Dear colleagues,

We fit out offices in Switzerland and need a six-outlet power strip for the cable trays under our desks. We expect to take 150,000 a year. It must cost no more than CHF 8 ex works, complete with cord and plug.

The tray allows 400 mm in length, including whatever guards the cord where it leaves, 52 mm in width and 50 mm in height. With its cord the strip may weigh 450 g. It must reach a wall socket 1.3 m away. Use is indoors and dry, IP20.

It runs at 230 V, 10 A. One switch turns off all six outlets and shows when they are live. An overload must cut the supply, and the user must be able to restore it without spare parts.

Outlets are Type 13 and the plug is Type 12, to SN 441011: 4 mm pins, 19 mm long, line and neutral 19 mm apart, earth midway and offset 5 mm, recess 17 to 18 mm deep. Chargers measuring 40 mm along the line-neutral row must fit in all six at once. So must angled plugs, whose cords leave on the earth side.

Children will be around. A nail or wire in one hole must not reach live metal. Earth must make first and break last. Bare metal of different poles stays 3 mm apart. Each contact must hold a 3.8 mm gauge pin with 1.5 N, yet a plug must draw with 50 N at most. Test loads are 75 N pushing a plug home, 50 N pulling on one plug pin and 60 N on the cord. The housing must resist flame and pass the 125 °C ball-pressure test.

Our own works will make it. They mould plastics and form small metal parts, and the budget covers two press tools at most. Assembly and soldering are by hand, without fixtures to hold loose parts.

Kind regards,
Purchasing

**Design reasoning**

**What the brief really fixes**

The standard fixes the pins, and with them most of the height. The tray fixes the width. The loads are modest: 75 N into an outlet, 50 N on a plug pin and 60 N on the cord. The harder demands are a shutter that tells a plug from a nail, and contacts that grip a thin pin without making a plug hard to draw. Hand assembly without fixtures means that every part must stay put when the housing is turned over.

**One row, lengthwise**

Two rows of three would put the angled plugs' cords over the second row. Turning each outlet across the strip has the same fault, because the cord then lies over the next outlet. So all six stand in one row with their live holes on the long centre line, and cords leave over the side.

A pitch of 45 mm leaves 5 mm between 40 mm chargers. Six pitches take 270 mm. With the switch and cord anchorage the body is 341 mm long and 47 mm wide, and the cord sleeve adds 16 mm.

**Spending 19 mm of pin**

The recess is 17.5 mm deep with a 1.5 mm floor, so a pin reaches 17.5 mm below that floor. In this depth I need the shutter's room (8.5 mm), a deck (1.2 mm), 0.2 mm of play, jaws 5.2 mm high and the pin's 2 mm round tip. That is 17.1 mm, so 0.4 mm is left. The whole stack comes to a 40 mm body.

The live jaws start 28.9 mm below the top face. A pin touches them only when the plug's face is already 9.9 mm inside the recess. The earth bar sits 5 mm higher, so earth makes first and breaks last.

**A shutter that needs two pins**

A separate flap on each hole would open to a single nail. Instead, one sliding piece per outlet covers line and neutral with two ramps and rests on a round barrel between them. Two pins press evenly and wedge it aside by about 4.4 mm of its 5 mm travel. One object tips it about the barrel, up to 7°, and its low end drops in front of a catch on the deck. The end has to drop 1 mm before the catch bites, so a plug that leans slightly still enters.

The ramps stand at 50°. With friction on ramp and deck, the shutter jams when twice the friction angle reaches 50°, which is a coefficient of 0.47. A 60° ramp would be safer, but over the same 5 mm run it rises 2.7 mm more, and only 0.4 mm is free.

The spring has 0.3 mm wire, a 2.9 mm mean diameter and ten coils: 80,000 × 0.3⁴ / (8 × 2.9³ × 10) = 0.33 N/mm. It presses with 0.8 N at rest and 2.4 N at full travel.

**Three bars from two press tools**

Riveting separate spring clips to a rail would mean 18 clips a strip, or 2.7 million a year. The price does not allow that. Each bar is therefore one stamping of 0.8 mm C260 brass, with an upright spine and six pairs of jaws reaching 14 mm sideways to the pins. Line and neutral spines run on opposite sides of the row. The earth bar is the neutral bar again, placed higher and further out, so two tools make all three.

The spine's 2.7 × 0.8 mm section is 2.16 mm². Over 247 mm it has about 7 mΩ and loses 0.7 W at 10 A.

The jaws close to a throat of 3.0 ± 0.1 mm. I estimate 18 N/mm a jaw, allowing for the flexible root. A 4 mm pin spreads each by 0.5 mm, for 9 N and 9 × 14 / 0.555 = 227 MPa, which half-hard brass bears. A slit frees a flared lip that leads the pin in.

**A carrier that holds everything upside down**

One moulded carrier serves all six outlets, with shutter chambers above its deck and contact pockets below. Six separate inserts would need six fixings. Two rails locate it along the wells, and one of them seats the springs; a key locates it lengthwise, and two screws hold it. Four forks per bar, with 0.72 mm slots, pinch the spine so that the bars stay put for soldering. Glass-filled PBT V0 keeps these thin walls stiff near warm contacts. Everything opens up or down, so the mould needs no slides.

**Housing**

Shell and base are moulded in PC V0, because ABS would soften in the 125 °C test. Walls are about 2 mm. One more millimetre all round would add some 75 g and break the mass limit. Wells have 1° of draft, and the outside narrows upward by 3° a side.

The inner screw bosses fit where the wells' pointed ends leave room. Six towers in the base sink the case screws 15.6 mm deep and wall them off from the bars. With an ordinary cross recess a common screwdriver would open the strip, and children will be around, so these six screws have a pinned six-lobe recess. Ribs on the base stand 0.2 mm under the jaws and take a plug's thrust.

**Switch and wiring**

A fuse needs spares, and a separate breaker adds a part and joints. I buy one illuminated rocker switch with a thermal trip. It snaps into a dish 2 mm deep, which keeps the bezel below the rim. It breaks line only; the offset earth pin fixes the polarity. Neutral and earth go straight to their bars, earth with the most slack.

**Holding the cord**

The cord is bought H05VV-F 3G1.0, 7 mm thick, with 1.5 m free. A PA6 clamp presses it on two saddles of the shell, squeezing the sheath by 1.3 mm (19%), and a taller middle tooth kinks it. The clamp's feet stop 0.5 mm short of their bosses, so a thin cord is gripped too. A soft PVC sleeve, trapped in the end wall, guards the exit. Plasticiser from sleeve and sheath can crack stressed PC, so a PVC grade proved on PC must be chosen before release.

**The plug**

The brass pins are cold headed and nickel plated, which suits 450,000 a year better than turning. A PBT bridge is moulded round them, because soft PVC alone would not hold their spacing. A ring groove locks each pin: 50 N on a ring 2.8 mm across and 1 mm wide is 5.7 MPa in shear. A rolled straight knurl ahead of the groove, specified but not drawn, stops turning. PA6 sleeves insulate the live pins' first 8 mm, and a PVC body is moulded over the whole.

**Order of assembly**

1. Mould sleeves and bridge on the pins, crimp the cores and overmould the plug. Thread the cord sleeve on.
2. Snap the switch into the shell.
3. Lay sprung shutters in the carrier, lower the shell on to it, turn both over and drive two screws.
4. Press in the earth bar, then line and neutral.
5. Solder, seat the sleeve and screw down the clamp.
6. Screw on the base with the matching pinned six-lobe bit and test.

**Check against the brief**

- **Size:** met. 357 × 47 × 44 mm of 400 × 52 × 50 mm, the height over the rocker's raised end.
- **Mass:** about 405 g estimated; to be weighed.
- **Reach, chargers and angled plugs:** met, with 1.5 m of cord for 1.3 m and 45 mm pitch for 40 mm chargers.
- **Standard face and earth sequence:** met; recess 17.5 mm (17 to 18), earth leads by 5 mm.
- **Rating, switching, overload and live sign:** switching and live sign met by the one lit switch ahead of the line bar. Its rating is 250 V, 10 A; the strip's heating at 10 A and the trip aren't shown until tested.
- **One-hole protection and IP20:** IP20 met, as 4.8 mm holes bar a 12.5 mm probe. One-hole protection isn't shown until probes prove that the shutter's end drops 1 mm before it slides 0.2 mm to its catch; if not, its spring needs more preload.
- **Pole spacing:** not shown yet. 4.1 mm between neutral and earth jaws at rest, about 3.3 mm with a plug in. Tolerances must fit in the 0.3 mm above the 3 mm asked, or the lips must flare less; to be added up, then measured.
- **Pin hold:** not shown. On a 3.8 mm gauge at friction 0.13 the widest throat, 3.1 mm, gives 2 × 0.35 × 18 × 0.13 = 1.6 N. Were 3.1 mm the nominal size, one of 3.2 mm would give 2 × 0.3 × 18 × 0.13 = 1.4 N, which is too little. The tightest throat, 2.9 mm, stresses a jaw to 18 × 0.55 × 14 / 0.555 = 250 MPa, which half-hard brass bears. Since 1.6 N is only 9% above the need, rests on my estimated 18 N/mm and omits relaxation in warm brass, trial jaws must be checked with the gauge, new and heat-aged, before the press tools are cut. If they fall short, a 2.8 ± 0.1 mm throat gives 2 × 0.45 × 18 × 0.13 = 2.1 N.
- **Drawing a plug:** met by sum. 6 jaws × 9 N × 0.45 = 24 N, and at most 6 × 9.9 N × 0.45 = 27 N with the tightest throat, of 50 N allowed.
- **Push of 75 N:** about 12 MPa in the well floor, taken as a plain plate; to be tested.
- **Pin pull of 50 N and cord pull of 60 N:** to be tested. Overdriven clamp screws would squeeze the cord by 26%, so they are driven with a torque-limiting screwdriver, to be set in the cord-pull trial.
- **Flame and ball pressure:** materials chosen for them; to be tested.
- **Two press tools, no fixtures:** met, by two bar tools and forks that hold the bars.
- **Price:** not costed, so CHF 8 isn't shown; a costing must come before the tools are ordered. The one-piece bars, the shared earth bar and the combined switch serve it.

One more weak spot remains. Bosses under the top face may show as sink marks. Should they, the bosses' roots must be thinned.

design.py (build123d, millimetres) builds the pieces and their assembly, and ends with product, the parts list, where each made piece names the folder of its shop programs. Its other words: bodies: what moves as one, the first standing still; joins: how the copies of a body hold; joints: a tree, each at 0 in the pose drawn; holds_by: the pair that keeps a setting, or hand, or load; stops: copies that meet at the end of a range; springs: their two ends; cables: drawn only; order: each copy with the way it comes from, and how far; show: about six seconds of the product at work; yearly: how many are made in a year; spec: the ratings, loads, sizes and flows of such a product; turn: leaves its place by turning.

FILE: design.py
"""Six-outlet Swiss power strip with shutters, overload rocker switch and moulded plug."""
from collections import namedtuple
from math import asin, atan, cos, degrees, hypot, radians, sin, tan

from build123d import *


# Standard face: SN 441011, Type 13 socket and Type 12 plug; the well also takes the largest EN 50075 Europlug
PIN_D, PIN_LENGTH, PIN_SPACING, EARTH_OFFSET, SLEEVE_LENGTH = 4, 19, 19, 5, 8
WELL_LENGTH, WELL_WIDTH, WELL_DEPTH, ENTRY_D, ENTRY_CHAMFER = 37, 21.5, 17.5, 4.8, 0.4
WELL_TIP_R, WELL_CORNER_R, MOUTH_R, FLANK = 5, 6, 0.8, 45
POLE_X = PIN_SPACING / 2
LIVE_HOLES = [(POLE_X, 0), (-POLE_X, 0)]  # line, neutral
EARTH_HOLE = (0, -EARTH_OFFSET)

# Housing, widest at the seam
LENGTH, WIDTH, HEIGHT, CORNER_R = 341, 47, 40, 8.5
SEAM_Z, SEAM_GAP, FLARE, TOP_R, BOTTOM_R = 14, 0.2, 3, 1.5, 4
SOCKETS, PITCH, FIRST_X = 6, 45, -143.5
SOCKET_X = [FIRST_X + i * PITCH for i in range(SOCKETS)]
GAP_X = [x + PITCH / 2 for x in SOCKET_X[:-1]]
WALL, WELL_WALL, RIB = 2, 1.5, 1.3
DRAFT, RIB_DRAFT, ROOT_R, PLAY, LEAD_IN = 1, 0.5, 0.5, 0.2, 0.5
SKIRT, BASE_WALL, LIP_HEIGHT = 1, 2.2, 1.2  # stepped rim
CEILING_Z = HEIGHT - WALL
WELL_UNDER_Z = HEIGHT - WELL_DEPTH - WELL_WALL
RIM_Z = SEAM_Z - SEAM_GAP
FLOOR_Z = WALL

# Thread-forming screws 2.9, their bosses and towers
SCREW_D, PILOT_D, CLEAR_D, BOSS_D = 2.9, 2.4, 3.4, 6.2
SCREW_LENGTH, CLAMP_SCREW_LENGTH = 13, 19
HEAD_D, CROWN_D, HEAD_HEIGHT, HEAD_RIM, POINT_D, POINT_LENGTH, RECESS = 5.5, 3.6, 2.4, 1.4, 0.6, 2.3, (3, 0.7, 1.4)
LOBE_CORE_D, LOBE_D, LOBE_PIN_D, LOBE_DEPTH = 2.1, 0.7, 1.1, 1.2  # the case screws' pinned six-lobe recess
END_SCREW_X, END_SCREW_Y, MID_SCREW_Y = 162, 15.5, 6.5
TOWER_Z, TOWER_D, TOWER_BORE, TIE_LENGTH = 20, 9.2, 6.6, 6.2
END_SCREWS = [(x, y) for x in (-END_SCREW_X, END_SCREW_X) for y in (END_SCREW_Y, -END_SCREW_Y)]
CASE_SCREWS = [*END_SCREWS, (GAP_X[1], MID_SCREW_Y), (GAP_X[4], MID_SCREW_Y)]
CARRIER_SCREWS = [(GAP_X[0], -MID_SCREW_Y), (GAP_X[4], -MID_SCREW_Y)]

# Switch and the dish it sits in
SWITCH_X, DISH_MOUTH, DISH_FLOOR, DISH_DEPTH, DISH_BULGE = 130.5, (32, 38.5, 5), (27, 34.5, 3.5), 2, 0.7
BEZEL, BEZEL_HEIGHT, BEZEL_R = (21.5, 30.5), 1.5, 1.2
ROCKER_WIDTH, ROCKER_R, ROCKER_CORNER, ROCKER_HOLLOW, THROW = 18, 10.8, 38, 0.5, 26
NICK, NICK_SPACING = 0.4, 10.5
CASE, CASE_DEPTH, PIVOT_Z, STUB_D, STUB_LENGTH = (20, 27.5), 18, -2.5, 2.5, 0.8
CATCH_WIDTH, CATCH_THICK, CATCH_LENGTH, BARB = 8, 0.9, 12, 0.7
TAB_WIDTH, TAB_THICK, TAB_LENGTH, TAB_PITCH, EYE_D = 4.8, 0.8, 7, 9, 1.8
PANEL_Z = HEIGHT - DISH_DEPTH

# Carrier
DECK_Z, DECK, RAIL, RAIL_Z = 12.5, 1.2, 1.8, 23.5
POCKET_WIDTH, POCKET_END, POCKET_PLAY = 7.8, 2.5, 0.3
CHAMBER_END, CHAMBER_PLAY, TRACK_HEIGHT, LOCK_HEIGHT, LOCK_SIZE = 8.5, 0.8, 2.8, 0.6, (5, 1.5)
FORKS_AT, FORK_SIZE, FORK_GRIP = (22.5, 112.5, 202.5, 241), (1.5, 3.4), 0.08  # along a bar, from its first contact
FORK_FREE, FORK_BOW, SHUT_OFF = 3, 2.5, 3  # the prongs' free length above the spine; an earth fork's height above that, and its draft
DECK_UNDER_Z = DECK_Z - DECK
RAIL_Y = WELL_WIDTH / 2 + WELL_WALL + PLAY

# Contact bars of half-hard brass
STRIP, BEND_R, K_FACTOR, SPINE_HEIGHT, STEM_WIDTH, SLIT = 0.8, 0.8, 0.4, 2.7, 2, 0.8
JAW_REACH, JAW_END, JAW_HEIGHT, THROAT, EARTH_LEAD = 14, 2, 5.2, 3, 5  # the jaws close from the pin's width at their root to the throat, which is held to +-0.1
LIP_WIDTH, LIP_LENGTH, LIP_R, LIP_FLARE, LIP_SLIT = 4.2, 1.2, 1, 30, 2.3
TAG_AT, TAG_LENGTH, TAG_HEIGHT, TAG_EYE, EYE_PITCH = 247.5, 7.5, 4.4, 1.6, 3.4
RESTS_AT, REST_WIDTH = (3.5, 7), 6.6  # the base's ribs under the jaws, from the pin
JAW_FOOT = SPINE_HEIGHT + SLIT
BAR_HEIGHT = JAW_FOOT + JAW_HEIGHT
BAR_Z = DECK_UNDER_Z - PLAY - BAR_HEIGHT
JAW_LEAN = degrees(atan((PIN_D - THROAT) / 2 / JAW_REACH))
JAW_LENGTH = (JAW_REACH + JAW_END) / cos(radians(JAW_LEAN))
LIP_Z = BAR_HEIGHT - LIP_LENGTH - radians(LIP_FLARE) * (LIP_R + K_FACTOR * STRIP)
POCKET_LENGTH = POCKET_END + JAW_REACH + STRIP / 2 + POCKET_PLAY
Bar = namedtuple("Bar", "x y z side")  # the hole that it serves, the height of its lower edge, the side on which its spine runs
BARS = LINE, NEUTRAL, EARTH = Bar(*LIVE_HOLES[0], BAR_Z, 1), Bar(*LIVE_HOLES[1], BAR_Z, -1), Bar(*EARTH_HOLE, BAR_Z + EARTH_LEAD, -1)

# Shutter and its spring
RAMP_WIDTH, RAMP_BACK, RAMP_UNDER, RAMP_ANGLE = 7, 3, 0.9, 50
NOSE_GAP, NOSE_CHAMFER, NOSE_ANGLE, YOKE_FRONT, YOKE_UNDER, TRAVEL = 0.15, 0.4, 30, 0.5, 0.9, 5
BARREL_R, BARREL_BORE, BARREL_FLOOR = 2.5, 3.5, 1
SPRING_D, SPRING_WIRE, SPRING_COILS, SPRING_FREE = 3.2, 0.3, 10, 15
SHUTTER_Z = DECK_Z + BARREL_R  # the axis of barrel and spring, about which it tilts
SHUTTER_HALF = POLE_X + RAMP_WIDTH / 2
RIDGE = WELL_UNDER_Z - PLAY - SHUTTER_Z
NOSE_Y, NOSE_Z = NOSE_GAP - POCKET_END, NOSE_CHAMFER / tan(radians(NOSE_ANGLE)) - RAMP_UNDER
STOP_Y = POCKET_END + RIB - EARTH_OFFSET
BARREL_END = RAIL_Y - TRAVEL
SPRING_Y = STOP_Y + BARREL_FLOOR
SPRING_LENGTH = RAIL_Y - SPRING_Y
TILT = degrees(asin(BARREL_R / hypot(SHUTTER_HALF, RAMP_UNDER)) - atan(RAMP_UNDER / SHUTTER_HALF))

# Cord H05VV-F 3G1.0 and its sleeve
CORD_D, CORE_D, CORE_LAY, LAMP_LEAD_D = 7, 2.4, 1.4, 1.6
GROMMET_LENGTH, GROMMET_TIP_D, GROMMET_ROOT_D = 16, 10, 10.5
NECK_D, FLANGE_D, FLANGE, GROMMET_BORE = 9.5, 13, 2, 7.4
GROMMET_BACK = -(BASE_WALL + PLAY + FLANGE)

# Cord clamp
CLAMP_X, CLAMP_SPACING, CLAMP_WIDTH, CLAMP_THICK, SADDLE = 156, 15, 7, 3, 1.7
TOOTH, TOOTH_PITCH, KINK, SQUEEZE, TAKE_UP = 1, 2.1, 0.6, 1.3, 0.5
CLAMP_SCREWS = [(CLAMP_X, s * CLAMP_SPACING / 2) for s in (1, -1)]
CLAMP_GAP = CORD_D - SQUEEZE
SADDLE_Z = SEAM_Z + CLAMP_GAP / 2
CLAMP_Z = SADDLE_Z - CLAMP_GAP - TOOTH - CLAMP_THICK

# Plug: distance from the face, width, thickness, lean of the flanks, corner radius
PLUG_ROWS = [(10.5, 35.5, 17, 45, 4), (14.5, 29, 16.8, 36, 4), (18, 23, 16.2, 24, 3.5), (21.5, 19, 15.4, 14, 3),
             (27, 16.5, 14, 9, 2.5), (35, 14.6, 12.2, 7, 2), (42.5, 13.4, 11.2, 7, 2)]
PLUG_LENGTH, PLUG_THICK, PLUG_TIP_R, TAIL_R = 44, PLUG_ROWS[0][2], 4, 1.2
SLOT_X, SLOT_PITCH, SLOTS, SLOT_WIDTH, SLOT_WEB = 33.5, 3, 3, 1.4, 2
DIMPLE_X, DIMPLE_D, DIMPLE_DEPTH = 6.5, 6, 0.2
PLUG_AT = Vector(23.5, -149.5, PLUG_THICK / 2)
PLUG_PINS = [(-POLE_X, 0), (POLE_X, 0), (0, EARTH_OFFSET)]  # y, z of line, neutral, earth
SHANK_D, SHANK_END, CRIMP_D, CRIMP_DEPTH = 2.8, 10.5, 1.5, 4.5
RING_D, RING_AT, RING_WIDTH = 2.3, 3.8, 1  # the groove by which the bridge locks a pin
KNURL_AT = 2  # a straight knurl from here to the groove keeps a pin from turning in the bridge
BRIDGE_X, BRIDGE_THICK, BRIDGE_SIZE, BRIDGE_R, COLLAR_D, SEAT_LENGTH, SHEATH_X = 1.5, 2, (30, 15), 2, 4.8, 4, 17.5
FENCE_Y, FENCE_THICK, FENCE_HEIGHT, FENCE_LENGTH = 4.4, 1.6, 12, 8.5
BRIDGE_GATE = (1.2, 1)  # width and depth of the gate, whose stub stays on the bridge's edge
CORE_STARTS = [(SHEATH_X, CORE_LAY * sin(radians(a)), CORE_LAY * cos(radians(a))) for a in (-120, 120, 0)]

UP = (Align.CENTER, Align.CENTER, Align.MIN)
DOWN = (Align.CENTER, Align.CENTER, Align.MAX)


def level(z):
    return Plane.XY.offset(z)


def flats(builder, z):
    return builder.faces().filter_by(Plane.XY).filter_by_position(Axis.Z, z - 0.01, z + 0.01)


def hexagon(length, width, tip_r, corner_r, flank=FLANK):
    """The Swiss outline: two flats, and flanks that meet in round tips."""
    tip = length / 2 + tip_r * (1 / cos(radians(flank)) - 1)
    flat = tip - width / 2 * tan(radians(flank))
    with BuildSketch(mode=Mode.PRIVATE) as outline:
        Polygon((tip, 0), (flat, width / 2), (-flat, width / 2), (-tip, 0), (-flat, -width / 2), (flat, -width / 2), align=None)
        fillet(outline.vertices().filter_by(lambda v: abs(v.Y) > width / 4), corner_r)
        fillet(outline.vertices().filter_by(lambda v: abs(v.Y) < 0.01), tip_r)
    return outline.sketch


def well_outline(grown):
    return hexagon(WELL_LENGTH + 2 * grown, WELL_WIDTH + 2 * grown, WELL_TIP_R + grown, WELL_CORNER_R + grown)


def housing_outline(inset):
    return RectangleRounded(LENGTH - 2 * inset, WIDTH - 2 * inset, CORNER_R - inset, mode=Mode.PRIVATE)


def at_sockets():
    return Locations(*[(x, 0) for x in SOCKET_X])


def tie_ribs():
    """From each corner's boss or tower into the side wall."""
    with BuildSketch(mode=Mode.PRIVATE) as ribs, GridLocations(2 * END_SCREW_X, 2 * END_SCREW_Y + TIE_LENGTH, 2, 2):
        Rectangle(RIB, TIE_LENGTH)
    return ribs.sketch


def pocket_outline(bar, grown):
    """Round one pair of jaws, about the socket's middle."""
    with BuildSketch(mode=Mode.PRIVATE) as outline, Locations((bar.x, bar.y + bar.side * (POCKET_LENGTH / 2 - POCKET_END))):
        Rectangle(POCKET_WIDTH + 2 * grown, POCKET_LENGTH + 2 * grown)
    return outline.sketch


def hanging(outline, z, end):
    """A drafted body that hangs from z down to end."""
    with BuildPart(mode=Mode.PRIVATE) as body:
        with BuildSketch(level(z)):
            add(outline)
        extrude(amount=z - end, taper=RIB_DRAFT)
        mirror(about=level(z), mode=Mode.REPLACE)
    return body.part


def on_spine(bar, along):
    """The place on a bar's spine that lies so far from its first contact."""
    return FIRST_X + bar.x + along, bar.y + bar.side * JAW_REACH


def cord_hole():
    return Pos(LENGTH / 2, 0, SEAM_Z) * Rot(0, 90, 0) * Cylinder(NECK_D / 2, 3 * WALL, mode=Mode.PRIVATE)


def dish():
    """The switch's recess: sloping, slightly bowed sides round a flat floor."""
    with BuildPart() as recess:
        for z, (length, width, radius) in ((HEIGHT, DISH_MOUTH), (PANEL_Z, DISH_FLOOR)):
            x, y = length / 2 - DISH_BULGE, width / 2 - DISH_BULGE
            corners = [(x, y), (x, -y), (-x, -y), (-x, y)]
            with BuildSketch(Plane((SWITCH_X, 0, z))) as outline:
                with BuildLine():
                    for a, b in zip(corners, corners[1:] + corners[:1]):
                        SagittaArc(a, b, DISH_BULGE)
                make_face()
                fillet(outline.vertices(), radius)
        loft()
    return recess.part


def make_shell():
    mouth = WELL_DEPTH * tan(radians(DRAFT))
    recess = dish()
    with BuildPart() as shell:
        with BuildSketch(level(SEAM_Z)):
            add(housing_outline(0))
        extrude(amount=HEIGHT - SEAM_Z, taper=FLARE)
        fillet(shell.edges().group_by(Axis.Z)[-1], TOP_R)
        with BuildSketch(level(SEAM_Z)):
            add(housing_outline(WALL))
        extrude(amount=CEILING_Z - SEAM_Z, taper=FLARE, mode=Mode.SUBTRACT)
        fillet(flats(shell, CEILING_Z).edges(), ROOT_R)
        with BuildSketch(level(SEAM_Z)):  # rebate for the base's lip
            add(housing_outline(SKIRT))
        extrude(amount=LIP_HEIGHT, mode=Mode.SUBTRACT)
        # Wells of the Type 13 sockets
        with BuildSketch(level(CEILING_Z)), at_sockets():
            add(well_outline(WELL_WALL + mouth))
        extrude(amount=WELL_UNDER_Z - CEILING_Z, taper=DRAFT)
        chamfer(flats(shell, WELL_UNDER_Z).edges(), LEAD_IN)  # leads the carrier on
        with BuildSketch(level(HEIGHT)), at_sockets():
            add(well_outline(mouth))
        extrude(amount=-WELL_DEPTH, taper=DRAFT, mode=Mode.SUBTRACT)
        fillet(flats(shell, HEIGHT - WELL_DEPTH).edges(), ROOT_R)
        with BuildSketch(level(WELL_UNDER_Z)), at_sockets(), Locations(*LIVE_HOLES, EARTH_HOLE):
            Circle(ENTRY_D / 2)
        extrude(amount=WELL_WALL, mode=Mode.SUBTRACT)
        chamfer([edge for floor in flats(shell, HEIGHT - WELL_DEPTH) for wire in floor.inner_wires() for edge in wire.edges()], ENTRY_CHAMFER)
        # Dish and panel cut-out of the switch
        add(Pos(0, 0, -WALL) * recess)
        add(recess, mode=Mode.SUBTRACT)
        fillet([edge for wire in flats(shell, HEIGHT)[0].inner_wires() for edge in wire.edges()], MOUTH_R)
        with BuildSketch(Plane((SWITCH_X, 0, PANEL_Z))):
            Rectangle(CASE[0] + PLAY, CASE[1] + PLAY)
        extrude(amount=-WALL, mode=Mode.SUBTRACT)
        # Screw bosses and the cord's two saddles
        with BuildSketch(level(CEILING_Z)), Locations((CLAMP_X - TOOTH_PITCH, 0), (CLAMP_X + TOOTH_PITCH, 0)):
            Rectangle(SADDLE, CLAMP_SPACING)
        extrude(amount=SADDLE_Z - CEILING_Z, taper=RIB_DRAFT)
        # A web backs the sleeve's flange, and leads a pull on the cord from the saddles into the end wall
        for reach, end in ((GROMMET_BACK, SEAM_Z + CORD_D / 2), (-WALL, SEAM_Z + FLANGE_D / 2 + ROOT_R)):
            with BuildSketch(level(CEILING_Z)), Locations((CLAMP_X - CLAMP_WIDTH / 2, 0)):
                Rectangle(LENGTH / 2 + reach - CLAMP_X + CLAMP_WIDTH / 2, SADDLE, align=(Align.MIN, Align.CENTER))
            extrude(amount=end - CEILING_Z, taper=RIB_DRAFT)
        with BuildSketch(level(CEILING_Z)):
            add(tie_ribs())
        extrude(amount=TOWER_Z + WALL - CEILING_Z, taper=RIB_DRAFT)
        for places, end in ((CASE_SCREWS + CARRIER_SCREWS, TOWER_Z), (CLAMP_SCREWS, SADDLE_Z)):
            with BuildSketch(level(CEILING_Z)), Locations(*places):
                Circle(BOSS_D / 2)
            extrude(amount=end - CEILING_Z, taper=RIB_DRAFT)
            with BuildSketch(level(end)), Locations(*places):
                Circle(PILOT_D / 2)
            extrude(amount=CEILING_Z - end, taper=RIB_DRAFT, mode=Mode.SUBTRACT)
        add(cord_hole(), mode=Mode.SUBTRACT)
    return shell.part


def make_base():
    with BuildPart() as base:
        with BuildSketch(level(RIM_Z)):
            add(housing_outline(0))
        extrude(amount=-RIM_Z, taper=DRAFT)
        fillet(base.edges().group_by(Axis.Z)[0], BOTTOM_R)
        with BuildSketch(level(RIM_Z)):
            add(housing_outline(BASE_WALL))
        extrude(amount=WALL - RIM_Z, taper=DRAFT, mode=Mode.SUBTRACT)
        fillet(flats(base, WALL).edges(), BOTTOM_R - WALL)
        with BuildSketch(level(RIM_Z)):  # lip, open at the cord sleeve
            add(housing_outline(SKIRT + PLAY))
            add(housing_outline(BASE_WALL), mode=Mode.SUBTRACT)
            with Locations((LENGTH / 2, 0)):
                Rectangle(3 * WALL, NECK_D + 2 * PLAY, mode=Mode.SUBTRACT)
        extrude(amount=SEAM_GAP + LIP_HEIGHT)
        add(cord_hole(), mode=Mode.SUBTRACT)
        # Towers that sink the screws out of reach and wall them off from the bars
        with BuildSketch(level(WALL)), Locations(*CASE_SCREWS):
            Circle(TOWER_D / 2)
        extrude(amount=TOWER_Z - WALL, taper=RIB_DRAFT)
        with BuildSketch(level(WALL)):
            add(tie_ribs())
        extrude(amount=RIM_Z - 2 * WALL, taper=RIB_DRAFT)
        with BuildSketch(), Locations(*CASE_SCREWS):
            Circle(TOWER_BORE / 2)
        extrude(amount=TOWER_Z - WALL, taper=RIB_DRAFT, mode=Mode.SUBTRACT)
        with Locations(*[(x, y, TOWER_Z) for x, y in CASE_SCREWS]):
            Hole(CLEAR_D / 2, WALL)
        # Ribs take a plug's thrust and keep the jaws off the outer wall; the earth's also screen the neutral's spine from its hole
        for x, y, z, side in BARS:
            with BuildSketch(level(FLOOR_Z)), at_sockets(), Locations(*[(x, y + side * at) for at in RESTS_AT]):
                Rectangle(REST_WIDTH, RIB)
            extrude(amount=z + JAW_FOOT - PLAY - FLOOR_Z, taper=RIB_DRAFT)
    return base.part


def shutter_chamber():
    """Walls from deck to well round one shutter, with its track and catches."""
    side, hood, front = SHUTTER_HALF + CHAMBER_PLAY + RIB, POCKET_WIDTH / 2 + RIB, -POCKET_END - RIB
    walls = [((0, STOP_Y - RIB), (hood, STOP_Y)),  # the shutter's stop, behind the earth pin
             ((hood - RIB, -RAIL_Y - PLAY), (hood, STOP_Y)),  # beside the earth pin
             ((hood - RIB, front), (side, -POCKET_END)),  # close before the nose, so that no wire gets past it
             ((side - RIB, front), (side, CHAMBER_END))]
    with BuildPart() as chamber:
        for (x0, y0), (x1, y1) in walls:
            with BuildSketch(level(DECK_Z)), Locations((0, (y0 + y1) / 2)), GridLocations(x0 + x1, 0, 2, 1):
                Rectangle(x1 - x0, y1 - y0)
            extrude(amount=WELL_UNDER_Z - DECK_Z, taper=RIB_DRAFT)
        with BuildSketch(level(DECK_Z)), Locations((0, (STOP_Y + RAIL_Y) / 2)), GridLocations(2 * BARREL_R + PLAY + RIB, 0, 2, 1):  # the barrel's track
            Rectangle(RIB, RAIL_Y - STOP_Y + PLAY)
        extrude(amount=TRACK_HEIGHT)
        with BuildSketch(level(DECK_Z)), Locations((0, RAMP_BACK + PLAY + LOCK_SIZE[1] / 2)):  # catches that block a tilted shutter
            with GridLocations(2 * side - RIB - LOCK_SIZE[0], 0, 2, 1):
                Rectangle(*LOCK_SIZE)
        extrude(amount=LOCK_HEIGHT)
        with BuildSketch(level(DECK_Z)):  # hood over the earth's jaws
            add(pocket_outline(EARTH, DECK))
        extrude(amount=EARTH_LEAD, taper=RIB_DRAFT)
    return chamber.part


def fork_bow():
    """An earth fork rises through the deck, to give its outer prong length."""
    with BuildPart(mode=Mode.PRIVATE) as bow:
        with BuildSketch(level(DECK_UNDER_Z)):
            Rectangle(*FORK_SIZE)
        extrude(amount=EARTH.z + SPINE_HEIGHT + FORK_FREE + FORK_BOW - DECK_UNDER_Z, taper=SHUT_OFF)
    return bow.part


def spine_fork(bar):
    """Hangs from the deck; its slot, narrower than the strip, pinches the spine and runs on to a round root, so that the prongs spring."""
    slot, body = (STRIP - FORK_GRIP) / 2, hanging(Rectangle(*FORK_SIZE), DECK_UNDER_Z, bar.z - PLAY)
    root = PLAY + SPINE_HEIGHT + FORK_FREE
    with BuildPart() as fork:
        add([body, fork_bow()] if bar == EARTH else body)
        with BuildSketch(Plane.YZ), Locations((0, bar.z - PLAY)):
            Polygon((0, 0), (slot + LEAD_IN / 2, 0), (slot, LEAD_IN), (slot, root), (0, root), align=None)
            mirror(about=Plane.YZ)
            with Locations((0, root)):
                Circle(slot)
        extrude(amount=FORK_SIZE[0], both=True, mode=Mode.SUBTRACT)
    return fork.part

def make_carrier():
    """A deck screwed under the wells: shutter chambers above it, contact pockets and the bars' forks below."""
    start, end = FIRST_X - SHUTTER_HALF - CHAMBER_PLAY - RIB, on_spine(LINE, FORKS_AT[-1])[0] + DECK
    edge = POCKET_LENGTH - POCKET_END + DECK
    fence_x, fence_y = on_spine(NEUTRAL, TAG_AT)[0], on_spine(EARTH, 0)[1] + (FORK_SIZE[1] + DECK) / 2 - PLAY
    step = fence_x + TAG_LENGTH / 2 + DECK
    room, flare = TOWER_D / 2 + POCKET_PLAY, HEIGHT * tan(radians(RIB_DRAFT))
    chamber, forks = shutter_chamber(), [spine_fork(bar) for bar in BARS]
    pockets = [hanging(pocket_outline(bar, DECK), DECK_UNDER_Z, bar.z + SPINE_HEIGHT) for bar in BARS]  # their rims are the spines' seats
    fence = Pos(fence_x, fence_y) * hanging(Rectangle(TAG_LENGTH + 2 * DECK, DECK), DECK_UNDER_Z, BAR_Z - PLAY)
    with BuildPart() as carrier:
        with BuildSketch(level(DECK_UNDER_Z)):  # cut back at the earth bar's tag
            Polygon((start, -edge - EARTH_OFFSET), (step, -edge - EARTH_OFFSET), (step, -edge), (end, -edge), (end, edge), (start, edge), align=None)
            with Locations(*[on_spine(EARTH, at) for at in FORKS_AT]), Locations((0, (STRIP - FORK_GRIP) / 2)):  # notches free the earth forks' outer prongs
                Rectangle(FORK_SIZE[0] + 2 * DECK, FORK_SIZE[1], align=(Align.CENTER, Align.MAX), mode=Mode.SUBTRACT)
        extrude(amount=DECK)
        # Rails lie along the wells and seat the springs; a key between the middle wells locates it lengthwise
        with BuildSketch(level(DECK_Z)):
            with Locations(((start + end) / 2, 0)), GridLocations(0, 2 * RAIL_Y + RAIL, 1, 2):
                Rectangle(end - start, RAIL)
            with Locations((GAP_X[2], 0)):
                Rectangle(PITCH - WELL_LENGTH - 2 * WELL_WALL - PLAY / 2, RAIL)
        extrude(amount=RAIL_Z - DECK_Z, taper=RIB_DRAFT)
        with at_sockets():
            add([chamber, *pockets])
        # The pockets' walls limit the jaws' spread, and their roofs guide the pins
        for bar, fork in zip(BARS, forks):
            roof = bar.z + BAR_HEIGHT + PLAY
            with BuildSketch(level(BAR_Z + SPINE_HEIGHT)):
                with at_sockets():
                    add(pocket_outline(bar, (roof - BAR_Z - SPINE_HEIGHT) * tan(radians(RIB_DRAFT))))
                with Locations(*END_SCREWS):  # the wall keeps its thickness where it passes a corner tower
                    Circle(room + DECK, mode=Mode.SUBTRACT)
            extrude(amount=roof - BAR_Z - SPINE_HEIGHT, taper=RIB_DRAFT, mode=Mode.SUBTRACT)
            with at_sockets(), Locations((bar.x, bar.y, roof + DECK)):
                Hole(ENTRY_D / 2, DECK)
            with Locations(*[on_spine(bar, at) for at in FORKS_AT]):
                add(fork)
        add(fence)  # between the neutral's tag and the earth bar
        # Its own screw towers, and room for the base's
        with BuildSketch(level(DECK_Z)), Locations(*CARRIER_SCREWS):
            Circle(TOWER_D / 2)
        extrude(amount=TOWER_Z - DECK_Z, taper=RIB_DRAFT)
        with BuildSketch(level(DECK_UNDER_Z)), Locations(*CARRIER_SCREWS):
            Circle(TOWER_BORE / 2)
        extrude(amount=TOWER_Z - WALL - DECK_UNDER_Z, taper=RIB_DRAFT, mode=Mode.SUBTRACT)
        with Locations(*[(x, y, TOWER_Z) for x, y in CARRIER_SCREWS]):
            Hole(CLEAR_D / 2, WALL)
        with Locations(*[(x, y, DECK_UNDER_Z) for x, y in CASE_SCREWS]):
            Cone(room, room + flare, HEIGHT, align=UP, mode=Mode.SUBTRACT)
            Cone(room + flare, room, HEIGHT, align=DOWN, mode=Mode.SUBTRACT)
    return carrier.part


def make_shutter():
    """Two pins wedge it aside; one alone tips it on its barrel, in front of a catch. The origin lies on the barrel's axis."""
    crest = NOSE_Y + (RIDGE - NOSE_Z) / tan(radians(RAMP_ANGLE))
    with BuildPart() as shutter:
        with BuildSketch(level(-RAMP_UNDER)), Locations(*[(x, RAMP_BACK) for x, _ in LIVE_HOLES]):
            Rectangle(RAMP_WIDTH, 2 * RAMP_BACK, align=(Align.CENTER, Align.MAX))
        extrude(amount=RAMP_UNDER + RIDGE, taper=DRAFT)
        with BuildSketch(Plane.YZ):  # ramps; their noses are chamfered below, to ride over the step of a pin's sleeve
            Polygon((-RAMP_BACK, -RAMP_UNDER), (NOSE_Y + NOSE_CHAMFER, -RAMP_UNDER), (NOSE_Y, NOSE_Z), (crest, RIDGE), (-RAMP_BACK, RIDGE), align=None)
        extrude(amount=SHUTTER_HALF, both=True, mode=Mode.SUBTRACT)
        with BuildSketch(level(YOKE_UNDER)), Locations((0, (YOKE_FRONT + RAMP_BACK) / 2)):  # yoke, which bridges the track
            Rectangle(PIN_SPACING - RAMP_WIDTH + 2 * PLAY, RAMP_BACK - YOKE_FRONT)
        extrude(amount=RIDGE - YOKE_UNDER, taper=DRAFT)
        with BuildSketch(Plane.XZ.offset(-BARREL_END)), Locations((0, YOKE_UNDER / 2)):  # barrel
            SlotCenterToCenter(YOKE_UNDER, 2 * BARREL_R, rotation=90)
        extrude(amount=BARREL_END - STOP_Y)
        with BuildSketch(level(BARREL_R)), Locations((0, (STOP_Y + BARREL_END) / 2)):  # a fin runs under the well and keeps it level
            Rectangle(RIB, BARREL_END - STOP_Y)
        extrude(amount=RIDGE - BARREL_R, taper=RIB_DRAFT)
        with BuildSketch(Plane.XZ):  # the top falls to both ends, so that it can tip
            Polygon((0, RIDGE), (SHUTTER_HALF, RIDGE - SHUTTER_HALF * tan(radians(TILT))), (SHUTTER_HALF, RIDGE), align=None)
            mirror(about=Plane.YZ)
        extrude(amount=BARREL_END, both=True, mode=Mode.SUBTRACT)
        with BuildSketch(Plane.XZ.offset(-BARREL_END)):  # bore that holds the spring
            Circle(BARREL_BORE / 2)
        extrude(amount=BARREL_END - SPRING_Y, taper=RIB_DRAFT, mode=Mode.SUBTRACT)
    return shutter.part


def make_spring():
    with BuildPart() as spring:
        Cylinder(SPRING_D / 2, SPRING_LENGTH, align=UP)
        Cylinder(SPRING_D / 2 - SPRING_WIRE, SPRING_LENGTH, align=UP, mode=Mode.SUBTRACT)
    return spring.part


def make_bar(side):
    """An upright spine with a solder tag and six pairs of jaws, each for a 4 mm pin; origin on the first pin's axis."""
    root = Vector((PIN_D + STRIP) / 2, JAW_REACH)
    inward = Vector(sin(radians(JAW_LEAN)), cos(radians(JAW_LEAN)))
    tip = root - inward * JAW_LENGTH
    jaw_end = Plane(tip, x_dir=(inward.Y, -inward.X, 0), z_dir=-inward)
    with BuildPart() as contact:
        with BuildSketch(level(JAW_FOOT)):
            with BuildLine():
                FilletPolyline((0, JAW_REACH), root, tip, radius=BEND_R + STRIP / 2)
            trace(line_width=STRIP)
        extrude(amount=JAW_HEIGHT)
        # A flared lip, freed by a slit, leads the pin in
        with BuildSketch(jaw_end), Locations((0, BAR_HEIGHT)):
            Rectangle(2 * STRIP, 2 * LIP_SLIT)
        extrude(amount=-LIP_WIDTH - SLIT, mode=Mode.SUBTRACT)
        with BuildSketch(jaw_end):
            with BuildLine():
                upright = Line((0, BAR_HEIGHT - LIP_SLIT), (0, LIP_Z))
                bend = JernArc(upright @ 1, upright % 1, LIP_R + STRIP / 2, -LIP_FLARE)
                Line(bend @ 1, bend @ 1 + (bend % 1) * LIP_LENGTH)
            trace(line_width=STRIP)
        extrude(amount=-LIP_WIDTH)
        mirror(about=Plane.YZ)
        with Locations((0, JAW_REACH, 0)):
            Box(STEM_WIDTH, STRIP, JAW_FOOT, align=UP)
    with BuildPart() as bar:
        with BuildSketch(Plane.XZ.offset(-side * JAW_REACH)):
            with Locations((-STEM_WIDTH / 2, 0)):
                Rectangle(STEM_WIDTH / 2 + TAG_AT, SPINE_HEIGHT, align=Align.MIN)
            with Locations((TAG_AT, TAG_HEIGHT / 2)):
                Rectangle(TAG_LENGTH, TAG_HEIGHT)
                with GridLocations(EYE_PITCH, 0, 2, 1):
                    Circle(TAG_EYE / 2, mode=Mode.SUBTRACT)
        extrude(amount=STRIP / 2, both=True)
        with Locations(*[Pos(i * PITCH, 0) * Rot(0, 0, 0 if side > 0 else 180) for i in range(SOCKETS)]):
            add(contact.part)
    return bar.part


def make_line_bar():
    return make_bar(LINE.side)


def make_neutral_bar():
    """The earth bar is the same piece."""
    return make_bar(NEUTRAL.side)


def make_switch_case():
    """Fixed part of the bought switch; the panel's face is z = 0."""
    side, root = CASE[1] / 2, -WALL - CATCH_LENGTH
    with BuildPart() as case:
        with BuildSketch():
            RectangleRounded(*BEZEL, BEZEL_R)
        extrude(amount=BEZEL_HEIGHT)
        Box(*CASE, CASE_DEPTH, align=DOWN)
        with BuildSketch(Plane.YZ), Locations((0, PIVOT_Z)):  # the rocker's room; its floor is the stop
            Circle(ROCKER_R + PLAY)
            with Locations((0, -ROCKER_R * sin(radians(THROW)))):
                Rectangle(3 * ROCKER_R, ROCKER_R, align=(Align.CENTER, Align.MAX), mode=Mode.SUBTRACT)
        extrude(amount=ROCKER_WIDTH / 2 + PLAY, both=True, mode=Mode.SUBTRACT)
        with Locations((0, 0, PIVOT_Z)):
            Cylinder((STUB_D + PLAY / 2) / 2, CASE[0], rotation=(0, 90, 0), mode=Mode.SUBTRACT)
        # Two catches that snap under the panel
        with Locations((0, side, root), (0, -side, root)):
            Box(CATCH_WIDTH + 2 * CATCH_THICK, 4 * CATCH_THICK, -root, align=UP, mode=Mode.SUBTRACT)
        with BuildSketch(Plane.YZ):
            Polygon((side - CATCH_THICK, root), (side, root), (side, root / 2), (side + BARB, -WALL - BARB), (side + BARB, -WALL), (side - CATCH_THICK, -WALL), align=None)
            mirror(about=Plane.YZ)
        extrude(amount=CATCH_WIDTH / 2, both=True)
    return case.part


def make_switch_terminal():
    """The bought switch has three solder tabs: line in, line out and neutral for its lamp."""
    with BuildPart() as tab:
        with BuildSketch(Plane.YZ):
            Rectangle(TAB_WIDTH, TAB_LENGTH, align=(Align.CENTER, Align.MAX))
            with Locations((0, TAB_WIDTH / 2 - TAB_LENGTH)):
                Circle(EYE_D / 2, mode=Mode.SUBTRACT)
        extrude(amount=TAB_THICK / 2, both=True)
    return tab.part


def make_switch_rocker():
    """Moving part of the bought switch, about its pivot, midway between on and off."""
    top, foot = [(ROCKER_R * cos(radians(a)), ROCKER_R * sin(radians(a))) for a in (ROCKER_CORNER, -THROW / 2)]
    with BuildPart() as rocker:
        with BuildSketch(Plane.YZ):
            with BuildLine():
                RadiusArc(top, foot, ROCKER_R)
                Line(foot, (-foot[0], foot[1]))
                RadiusArc((-foot[0], foot[1]), (-top[0], top[1]), ROCKER_R)
                SagittaArc((-top[0], top[1]), top, -ROCKER_HOLLOW)
            make_face()
        extrude(amount=ROCKER_WIDTH / 2, both=True)
        fillet(rocker.edges().filter_by(lambda e: e.center().Z > top[1] - 2 * ROCKER_HOLLOW), NICK)
        with BuildSketch(Plane.YZ.offset(NICK_SPACING / 2), Plane.YZ.offset(-NICK_SPACING / 2)):  # fine grooves in the end faces
            Circle(ROCKER_R + NICK)
            Circle(ROCKER_R - NICK, mode=Mode.SUBTRACT)
        extrude(amount=NICK / 2, both=True, mode=Mode.SUBTRACT)
        Cylinder(STUB_D / 2, ROCKER_WIDTH + 2 * STUB_LENGTH, rotation=(0, 90, 0))
    return rocker.part


def make_cord_sleeve():
    """Along x from the housing's end; its groove takes the walls of shell and base."""
    back, groove = GROMMET_BACK, GROMMET_BACK + FLANGE
    with BuildPart() as sleeve:
        with BuildSketch():
            Polygon((GROMMET_LENGTH, CORD_D / 2), (GROMMET_LENGTH, GROMMET_TIP_D / 2), (0, GROMMET_ROOT_D / 2), (0, NECK_D / 2),
                    (groove, NECK_D / 2), (groove, FLANGE_D / 2), (back, FLANGE_D / 2), (back, GROMMET_BORE / 2), align=None)
        revolve(axis=Axis.X)
        fillet(sleeve.faces().sort_by(Axis.X)[-1].outer_wire().edges(), ROOT_R)
    return sleeve.part


def make_cord_clamp():
    """Its screws press it on the sheath, and its feet stay short of the bosses, so that a thin cord is taken up too."""
    height = SADDLE_Z - TAKE_UP - CLAMP_Z
    with BuildPart() as clamp:
        with BuildSketch():
            SlotCenterToCenter(CLAMP_SPACING, CLAMP_WIDTH, rotation=90)
        extrude(amount=CLAMP_THICK, taper=DRAFT)
        # Two teeth face the saddles; the third kinks the cord between them
        for x, rise in ((-TOOTH_PITCH, TOOTH), (0, TOOTH + KINK), (TOOTH_PITCH, TOOTH)):
            with Locations((x, 0, CLAMP_THICK)):
                Box(TOOTH, CLAMP_SPACING, rise, align=UP)
        with BuildSketch(level(CLAMP_THICK)), GridLocations(0, CLAMP_SPACING, 1, 2):
            Circle(BOSS_D / 2)
        extrude(amount=height - CLAMP_THICK, taper=DRAFT)
        with BuildSketch(), GridLocations(0, CLAMP_SPACING, 1, 2):
            Circle(CLEAR_D / 2)
        extrude(amount=height, taper=RIB_DRAFT, mode=Mode.SUBTRACT)
    return clamp.part


def make_screw(length, pinned=False):
    """Pan-head thread-forming screw, with a cross recess or a pinned six-lobe that common screwdrivers don't fit."""
    with BuildPart() as screw:
        with BuildSketch(Plane.XZ):
            Polygon((0, -length), (POINT_D / 2, -length), (SCREW_D / 2, POINT_LENGTH - length), (SCREW_D / 2, 0),
                    (HEAD_D / 2, 0), (HEAD_D / 2, HEAD_RIM), (CROWN_D / 2, HEAD_HEIGHT), (0, HEAD_HEIGHT), align=None)
        revolve(axis=Axis.Z)
        if pinned:
            with BuildSketch(level(HEAD_HEIGHT)):
                Circle(LOBE_CORE_D / 2)
                with PolarLocations(LOBE_CORE_D / 2, 6):
                    Circle(LOBE_D / 2)
                Circle(LOBE_PIN_D / 2, mode=Mode.SUBTRACT)
            extrude(amount=-LOBE_DEPTH, mode=Mode.SUBTRACT)
        else:
            with Locations((0, 0, HEAD_HEIGHT)), PolarLocations(0, 2, angular_range=180):
                Box(*RECESS, align=DOWN, mode=Mode.SUBTRACT)
    return screw.part


def make_pin(shoulder):
    """Type 12 pin along z, the plug's face at z = 0; the core is crimped into its hollow shank."""
    # The hollow end is drawn round, as it is before crimping
    with BuildPart() as pin:
        with BuildSketch(Plane.XZ):
            with BuildLine():
                RadiusArc((0, -PIN_LENGTH), (PIN_D / 2, PIN_D / 2 - PIN_LENGTH), -PIN_D / 2)
                Polyline((PIN_D / 2, PIN_D / 2 - PIN_LENGTH), (PIN_D / 2, shoulder), (SHANK_D / 2, shoulder), (SHANK_D / 2, SHANK_END), (0, SHANK_END), (0, -PIN_LENGTH))
            make_face()
        revolve(axis=Axis.Z)
        with BuildSketch(level(RING_AT)):
            Circle(PIN_D / 2)
            Circle(RING_D / 2, mode=Mode.SUBTRACT)
        extrude(amount=RING_WIDTH, mode=Mode.SUBTRACT)
        with Locations((0, 0, SHANK_END)):
            Hole(CRIMP_D / 2, CRIMP_DEPTH)
    return pin.part


def make_live_pin():
    return make_pin(-SLEEVE_LENGTH)


def make_earth_pin():
    return make_pin(BRIDGE_X)


def make_pin_sleeve():
    with BuildPart() as sleeve:
        with BuildSketch(level(-SLEEVE_LENGTH)):
            Circle(PIN_D / 2)
            Circle(SHANK_D / 2, mode=Mode.SUBTRACT)
        extrude(amount=SLEEVE_LENGTH + BRIDGE_X)
    return sleeve.part


def make_pin_bridge():
    """Moulded round the pins at the standard's centres; its fences keep stray strands apart."""
    pin = make_earth_pin()
    with BuildPart() as bridge:
        with BuildSketch():
            add(hexagon(*BRIDGE_SIZE, BRIDGE_R, BRIDGE_R))
        extrude(amount=BRIDGE_THICK, taper=DRAFT)
        with BuildSketch(level(BRIDGE_THICK)), GridLocations(2 * FENCE_Y, 0, 2, 1):
            Rectangle(FENCE_THICK, FENCE_HEIGHT)
        extrude(amount=FENCE_LENGTH, taper=DRAFT)
        with BuildSketch(level(BRIDGE_THICK)), Locations(*PLUG_PINS):
            Circle(COLLAR_D / 2)
        extrude(amount=SEAT_LENGTH - BRIDGE_THICK)
        with Locations(*[(y, z, -BRIDGE_X) for y, z in PLUG_PINS]):
            add(pin, mode=Mode.SUBTRACT)
    return bridge.part


def pin_place(y, z):
    return Pos(0, y, z) * Rot(0, 90, 0)


BRIDGE_PLACE = Plane.YZ.offset(BRIDGE_X).location


def plug_insert(cord_end=PLUG_LENGTH):
    """What the plug is moulded round: bridge, pins, sleeves, cores and the cord's end."""
    bridge = make_pin_bridge()
    with BuildPart() as insert:
        add(BRIDGE_PLACE * bridge)
        with Locations(BRIDGE_PLACE * Pos(0, -BRIDGE_SIZE[1] / 2)):
            Box(BRIDGE_GATE[0], 1.5 * PLAY, BRIDGE_GATE[1], align=UP)
        for (y, z), start in zip(PLUG_PINS, CORE_STARTS):
            with Locations(pin_place(y, z)):
                add(make_earth_pin())
                Cylinder(SHANK_D / 2, SHANK_END, align=UP)
            way = Vector(start) - Vector(SHANK_END, y, z)
            with Locations(Plane((SHANK_END, y, z), z_dir=way).offset(-CORE_D / 2)):
                Cylinder(CORE_D / 2, way.length + CORE_D, align=UP)
        with Locations(Plane.YZ.offset(SHEATH_X)):
            Cylinder(CORD_D / 2, cord_end - SHEATH_X, align=UP)
    return insert.part


def plug_form():
    """The Type 12 plug's outside, along x from its face."""
    sections = [Plane.YZ.offset(x) * hexagon(w, t, PLUG_TIP_R, r, lean) for x, w, t, lean, r in PLUG_ROWS]
    with BuildPart() as plug:
        extrude(sections[-1], amount=PLUG_LENGTH - PLUG_ROWS[-1][0], dir=(1, 0, 0))
        fillet(plug.faces().sort_by(Axis.X)[-1].edges(), TAIL_R)
        loft(sections)
        extrude(sections[0], amount=PLUG_ROWS[0][0], dir=(-1, 0, 0))
        # Slots that let the tail bend
        slot_length = PLUG_THICK / 2
        for side in (1, -1):
            with BuildSketch(level(side * PLUG_THICK / 2)), Locations((SLOT_X + SLOT_PITCH * (SLOTS - 1) / 2, 0)):
                with GridLocations(SLOT_PITCH, slot_length + SLOT_WEB, SLOTS, 2):
                    Rectangle(SLOT_WIDTH + PLAY / 2, slot_length)
            extrude(amount=side * (SLOT_WEB - PLUG_THICK) / 2, taper=DRAFT, mode=Mode.SUBTRACT)
        with Locations((DIMPLE_X, 0, PLUG_THICK / 2)):
            Hole(DIMPLE_D / 2, DIMPLE_DEPTH)
    return plug.part


def make_plug_body():
    form, insert = plug_form(), plug_insert(PLUG_LENGTH + 1)
    with BuildPart() as body:
        add(form)
        add(insert, mode=Mode.SUBTRACT)
    return body.part


def bar_place(bar):
    return Pos(FIRST_X + bar.x, bar.y, bar.z)

if __name__ == "__main__":
    shutter, spring, live_pin, pin_sleeve = make_shutter(), make_spring(), make_live_pin(), make_pin_sleeve()
    screw, clamp_screw, neutral_bar = make_screw(SCREW_LENGTH), make_screw(CLAMP_SCREW_LENGTH), make_neutral_bar()
    case_screw = make_screw(SCREW_LENGTH, pinned=True)
    plug = Pos(PLUG_AT)
    assembly = Compound(children=[
        Location() * make_shell(),  # Shell-1
        Location() * make_base(),  # Base-1
        Location() * make_carrier(),  # Carrier-1
        *[Pos(x, 0, SHUTTER_Z) * shutter for x in SOCKET_X],  # Shutter
        *[Pos(x, SPRING_Y, SHUTTER_Z) * Rot(-90, 0, 0) * spring for x in SOCKET_X],  # Shutter spring
        bar_place(LINE) * make_line_bar(),  # Line bar-1
        bar_place(NEUTRAL) * neutral_bar,  # Neutral bar-1
        bar_place(EARTH) * neutral_bar,  # Earth bar-1
        *[Pos(x, y, TOWER_Z - WALL) * Rot(180, 0, 0) * screw for x, y in CARRIER_SCREWS],  # Carrier screw
        Pos(SWITCH_X, 0, PANEL_Z) * make_switch_case(),  # Switch case-1
        Pos(SWITCH_X, 0, PANEL_Z + PIVOT_Z) * Rot(-THROW / 2, 0, 0) * make_switch_rocker(),  # Switch rocker-1
        *[Pos(SWITCH_X, y, PANEL_Z - CASE_DEPTH) * make_switch_terminal() for y in (-TAB_PITCH, 0, TAB_PITCH)],  # Switch terminal
        Pos(LENGTH / 2, 0, SEAM_Z) * make_cord_sleeve(),  # Cord sleeve-1
        Pos(CLAMP_X, 0, CLAMP_Z) * make_cord_clamp(),  # Cord clamp-1
        *[Pos(x, y, CLAMP_Z) * Rot(180, 0, 0) * clamp_screw for x, y in CLAMP_SCREWS],  # Clamp screw
        *[Pos(x, y, TOWER_Z - WALL) * Rot(180, 0, 0) * case_screw for x, y in CASE_SCREWS],  # Case screw
        plug * make_plug_body(),  # Plug body-1
        plug * BRIDGE_PLACE * make_pin_bridge(),  # Pin bridge-1
        *[plug * pin_place(y, z) * live_pin for y, z in PLUG_PINS[:2]],  # Live pin
        *[plug * pin_place(y, z) * pin_sleeve for y, z in PLUG_PINS[:2]],  # Pin sleeve
        plug * pin_place(*PLUG_PINS[2]) * make_earth_pin(),  # Earth pin-1
    ])

# Wiring
BROWN, BLUE, GREEN_YELLOW = "brown plastic", "blue plastic", "#8cb820 plastic"
SHEATH_END = CLAMP_X - CLAMP_WIDTH
TAB_Z = PANEL_Z - CASE_DEPTH - TAB_LENGTH + TAB_WIDTH / 2
INWARD, OUTWARD = (-1, 0, 0), (1, 0, 0)
CORES = [(SHEATH_END, CORE_LAY * sin(radians(a)), SEAM_Z + CORE_LAY * cos(radians(a))) for a in (60, 180, -60)]
CORD_LEAVES, CORD_RETURNS = ((226, -13, 9), (0.9, -0.4, -0.1)), ((133, -150, 9), (-1, 0.1, 0))
COIL_X, COIL_Y, COIL_R, COIL_ANGLES = 305, -120, 52, range(-60, 1171, 82)


def wire(d, finish, *through):
    return {"d": d, "finish": finish, "through": [["housing", list(at), list(way)] for at, way in through]}


def eye(bar, which):
    """A wire's end in a tag's near (1) or far (-1) eye; it comes from the middle of the housing."""
    x, y = on_spine(bar, TAG_AT + which * EYE_PITCH / 2)
    return (x, y - bar.side * STRIP / 2, bar.z + TAG_HEIGHT / 2), (0, bar.side, 0)


def plug_core(finish, pin, start):
    a, b = PLUG_AT + Vector(start), PLUG_AT + Vector(SHANK_END, *pin)
    return wire(CORE_D, finish, (a, (b - a).normalized()), (b, (b - a).normalized()))


coil = [((COIL_X + COIL_R * cos(a), COIL_Y - COIL_R * sin(a), CORD_D / 2 + (CORD_D + PLAY) * (angle - COIL_ANGLES[0]) / 360), (-sin(a), -cos(a), 0))
        for angle in COIL_ANGLES for a in [radians(angle)]]
numbers = range(1, SOCKETS + 1)
SWITCH = "illuminated overload rocker switch 250 V 10 A with neon lamp"


def copies(name, count):
    return [f"{name}-{n + 1}" for n in range(count)]


def shutters_at(travel):
    return {f"shutter {n}.slide": travel for n in numbers}


product = {
    "name": "Six-outlet Swiss power strip",
    "yearly": 150000,
    "pieces": {
        "Shell": {"folder": "shell", "material": "PC V0", "finish": "white plastic"},  # shell and base bear the 125 C ball-pressure test
        "Base": {"folder": "base", "material": "PC V0", "finish": "white plastic"},
        "Carrier": {"folder": "carrier", "material": "PBT-GF30 V0", "finish": "dark grey plastic"},
        "Shutter": {"folder": "shutter", "material": "PA6 V0", "finish": "#b5301f plastic"},
        "Shutter spring": {"folder": "shutter_spring", "material": "spring steel", "finish": "steel"},
        "Line bar": {"folder": "line_bar", "material": "brass C260", "finish": "brass"},
        "Neutral bar": {"folder": "neutral_bar", "material": "brass C260", "finish": "brass"},
        "Earth bar": {"folder": "neutral_bar", "material": "brass C260", "finish": "brass"},  # from the neutral bar's die
        "Switch case": {"bought": SWITCH, "material": "PA6 V0", "finish": "black plastic", "grams": 10},
        "Switch rocker": {"bought": SWITCH, "material": "PC", "finish": "#7a1414 plastic", "grams": 2},  # translucent over the lamp
        "Switch terminal": {"bought": SWITCH, "material": "brass C260", "finish": "brass"},
        "Cord sleeve": {"folder": "cord_sleeve", "material": "PVC", "finish": "white plastic"},  # plasticised PVC
        "Cord clamp": {"folder": "cord_clamp", "material": "PA6 V0", "finish": "white plastic"},
        "Clamp screw": {"bought": f"TAPPING {SCREW_D}x{CLAMP_SCREW_LENGTH}"},
        "Case screw": {"bought": f"TAPPING {SCREW_D}x{SCREW_LENGTH}"},  # with a pinned six-lobe recess
        "Carrier screw": {"bought": f"TAPPING {SCREW_D}x{SCREW_LENGTH}"},
        "Plug body": {"folder": "plug_body", "material": "PVC", "finish": "white plastic"},  # plasticised PVC
        "Pin bridge": {"folder": "pin_bridge", "material": "PBT-GF30 V0", "finish": "light grey plastic"},
        "Live pin": {"folder": "live_pin", "material": "brass C260", "finish": "nickel"},
        "Earth pin": {"folder": "earth_pin", "material": "brass C260", "finish": "nickel"},
        "Pin sleeve": {"folder": "pin_sleeve", "material": "PA6 V0", "finish": "black plastic"},
    },
    "bodies": {"housing": ["Shell-1"], "rocker": ["Switch rocker-1"], **{f"shutter {n}": [f"Shutter-{n}"] for n in numbers}},
    "joins": [
        ["Switch case-1", "Shell-1", "snap"],
        *[[sleeve, pin, "overmould"] for sleeve, pin in zip(copies("Pin sleeve", 2), copies("Live pin", 2))],
        *[["Pin bridge-1", pin, "overmould"] for pin in [*copies("Live pin", 2), "Earth pin-1"]],
        *[["Plug body-1", insert, "overmould"] for insert in ["Pin bridge-1", *copies("Live pin", 2), *copies("Pin sleeve", 2), "Earth pin-1"]],
    ],
    "joints": [
        {"name": "rocker", "type": "hinge", "on": "housing", "moves": "rocker", "at": [SWITCH_X, 0, PANEL_Z + PIVOT_Z], "axis": [1, 0, 0],
         "range": [0, THROW], "holds_by": ["Switch rocker-1", "Switch case-1"]},  # 0 is on; latch, spring and bimetal are inside the unit
        # A shutter either slides level or tilts: once tilted, its catch blocks the slide
        *[{"name": f"shutter {n}", "type": "turn-slide", "on": "housing", "moves": f"shutter {n}", "at": [x, 0, SHUTTER_Z], "axis": [0, 1, 0],
           "range": {"slide": [0, TRAVEL], "turn": [-TILT, TILT]}} for n, x in zip(numbers, SOCKET_X)],
    ],
    "stops": [
        *[{"joint": "rocker", "at": at, "between": ["Switch rocker-1", "Switch case-1"]} for at in (0, THROW)],
        *[{"joint": f"shutter {n}.{way}", "at": at, "between": [f"Shutter-{n}", "Carrier-1"]}
          for n in numbers for way, at in (("slide", 0), ("slide", TRAVEL), ("turn", -TILT), ("turn", TILT))],
    ],
    "springs": [{"copy": f"Shutter spring-{n}", "from": [f"shutter {n}", [x, SPRING_Y, SHUTTER_Z]], "to": ["housing", [x, RAIL_Y, SHUTTER_Z]]}
                for n, x in zip(numbers, SOCKET_X)],
    "cables": [
        # The cord, and its three cores crimped into the pins
        wire(CORD_D, "white plastic", ((SHEATH_END, 0, SEAM_Z), OUTWARD), ((LENGTH / 2 + GROMMET_LENGTH, 0, SEAM_Z), OUTWARD),
             CORD_LEAVES, *coil, CORD_RETURNS, (PLUG_AT + Vector(PLUG_LENGTH, 0, 0), INWARD), (PLUG_AT + Vector(SHEATH_X, 0, 0), INWARD)),
        *[plug_core(*core) for core in zip((BROWN, BLUE, GREEN_YELLOW), PLUG_PINS, CORE_STARTS)],
        # One wire to each eye. Line is soldered to the switch; neutral and earth go straight to their bars, earth with the most slack
        wire(CORE_D, BROWN, (CORES[0], INWARD), ((143, 13, SEAM_Z), (-0.5, 0.9, 0)), ((SWITCH_X + TAB_THICK / 2, TAB_PITCH, TAB_Z), INWARD)),
        wire(CORE_D, BLUE, (CORES[1], INWARD), ((SWITCH_X, -2, 5), INWARD), ((102, -7, 4.6), INWARD), eye(NEUTRAL, 1)),
        wire(CORE_D, GREEN_YELLOW, (CORES[2], INWARD), ((143, -15, 11), (-0.5, -0.9, 0)), ((SWITCH_X, -15, 7), (-0.7, 0.7, 0)),
             ((120, -7, 8), INWARD), ((108, -11, 8.5), (-0.6, -0.8, 0)), eye(EARTH, 1)),
        # A link from the switch to the line bar, and a thin lead from the neutral bar to the lamp
        wire(CORE_D, BROWN, ((SWITCH_X - TAB_THICK / 2, 0, TAB_Z), INWARD), eye(LINE, 1)),
        wire(LAMP_LEAD_D, BLUE, ((SWITCH_X - TAB_THICK / 2, -TAB_PITCH, TAB_Z), INWARD), ((112, -3, 8.5), INWARD), ((99, -5, 8), INWARD), eye(NEUTRAL, -1)),
    ],
    "order": [
        {"put": ["Shell-1"]},
        {"put": ["Switch case-1", "Switch rocker-1", *copies("Switch terminal", 3)], "from": [0, 0, 1], "travel": 35},
        *[{"group": f"sprung shutter {n}", "steps": [
            {"put": [f"Shutter-{n}"]}, {"put": [f"Shutter spring-{n}"], "from": [0, 1, 0], "travel": 10}]} for n in numbers],
        {"group": "shutter tray", "steps": [
            {"put": ["Carrier-1"]}, *[{"put": [f"@sprung shutter {n}"], "from": [0, 0, 1], "travel": 15} for n in numbers]]},
        {"put": ["@shutter tray"], "from": [0, 0, -1], "travel": 30},
        {"put": copies("Carrier screw", len(CARRIER_SCREWS)), "from": [0, 0, -1], "travel": 35},
        *[{"put": [bar], "from": [0, 0, -1], "travel": 25} for bar in ("Earth bar-1", "Line bar-1", "Neutral bar-1")],  # pinched in the forks
        {"group": "plug", "steps": [
            {"put": [*copies("Live pin", 2), "Earth pin-1"]},
            {"put": copies("Pin sleeve", 2), "from": [1, 0, 0], "travel": 25},
            {"put": ["Pin bridge-1"], "from": [1, 0, 0], "travel": 15},
            {"put": ["Plug body-1"], "from": [1, 0, 0], "travel": 45}]},
        {"put": ["@plug"], "from": [0, 0, 1], "travel": 30},
        # The sleeve comes threaded on the cord, and the wires are soldered before the clamp goes on
        {"put": ["Cord sleeve-1"], "from": [0, 0, -1], "travel": 25},
        {"put": ["Cord clamp-1"], "from": [0, 0, -1], "travel": 25},
        {"put": copies("Clamp screw", len(CLAMP_SCREWS)), "from": [0, 0, -1], "travel": 25},
        {"put": ["Base-1"], "from": [0, 0, -1], "travel": 30},
        {"put": copies("Case screw", len(CASE_SCREWS)), "from": [0, 0, -1], "travel": 35},
    ],
    "show": [
        {"move": {"rocker": THROW}, "seconds": 0.8},
        {"move": shutters_at(TRAVEL), "seconds": 1.3},
        {"move": {"rocker": 0}, "seconds": 0.8},
        {"light": True, "seconds": 1.6},
        {"move": shutters_at(0), "seconds": 1.3},
    ],
    "spec": {"volts": 230, "watts": 2300, "ip": 20, "size": [358, None, None],
             "loads": [{"on": "Shell-1", "newtons": 75, "way": [0, 0, -1], "at": [SOCKET_X[2], EARTH_OFFSET, HEIGHT - WELL_DEPTH]},  # a plug pushed home
                       {"on": "Live pin-1", "newtons": 50, "way": [-1, 0, 0]},  # a pin that sticks in its socket
                       {"on": "Cord clamp-1", "newtons": 60, "way": [1, 0, 0]}]},  # a pull on the cord
}
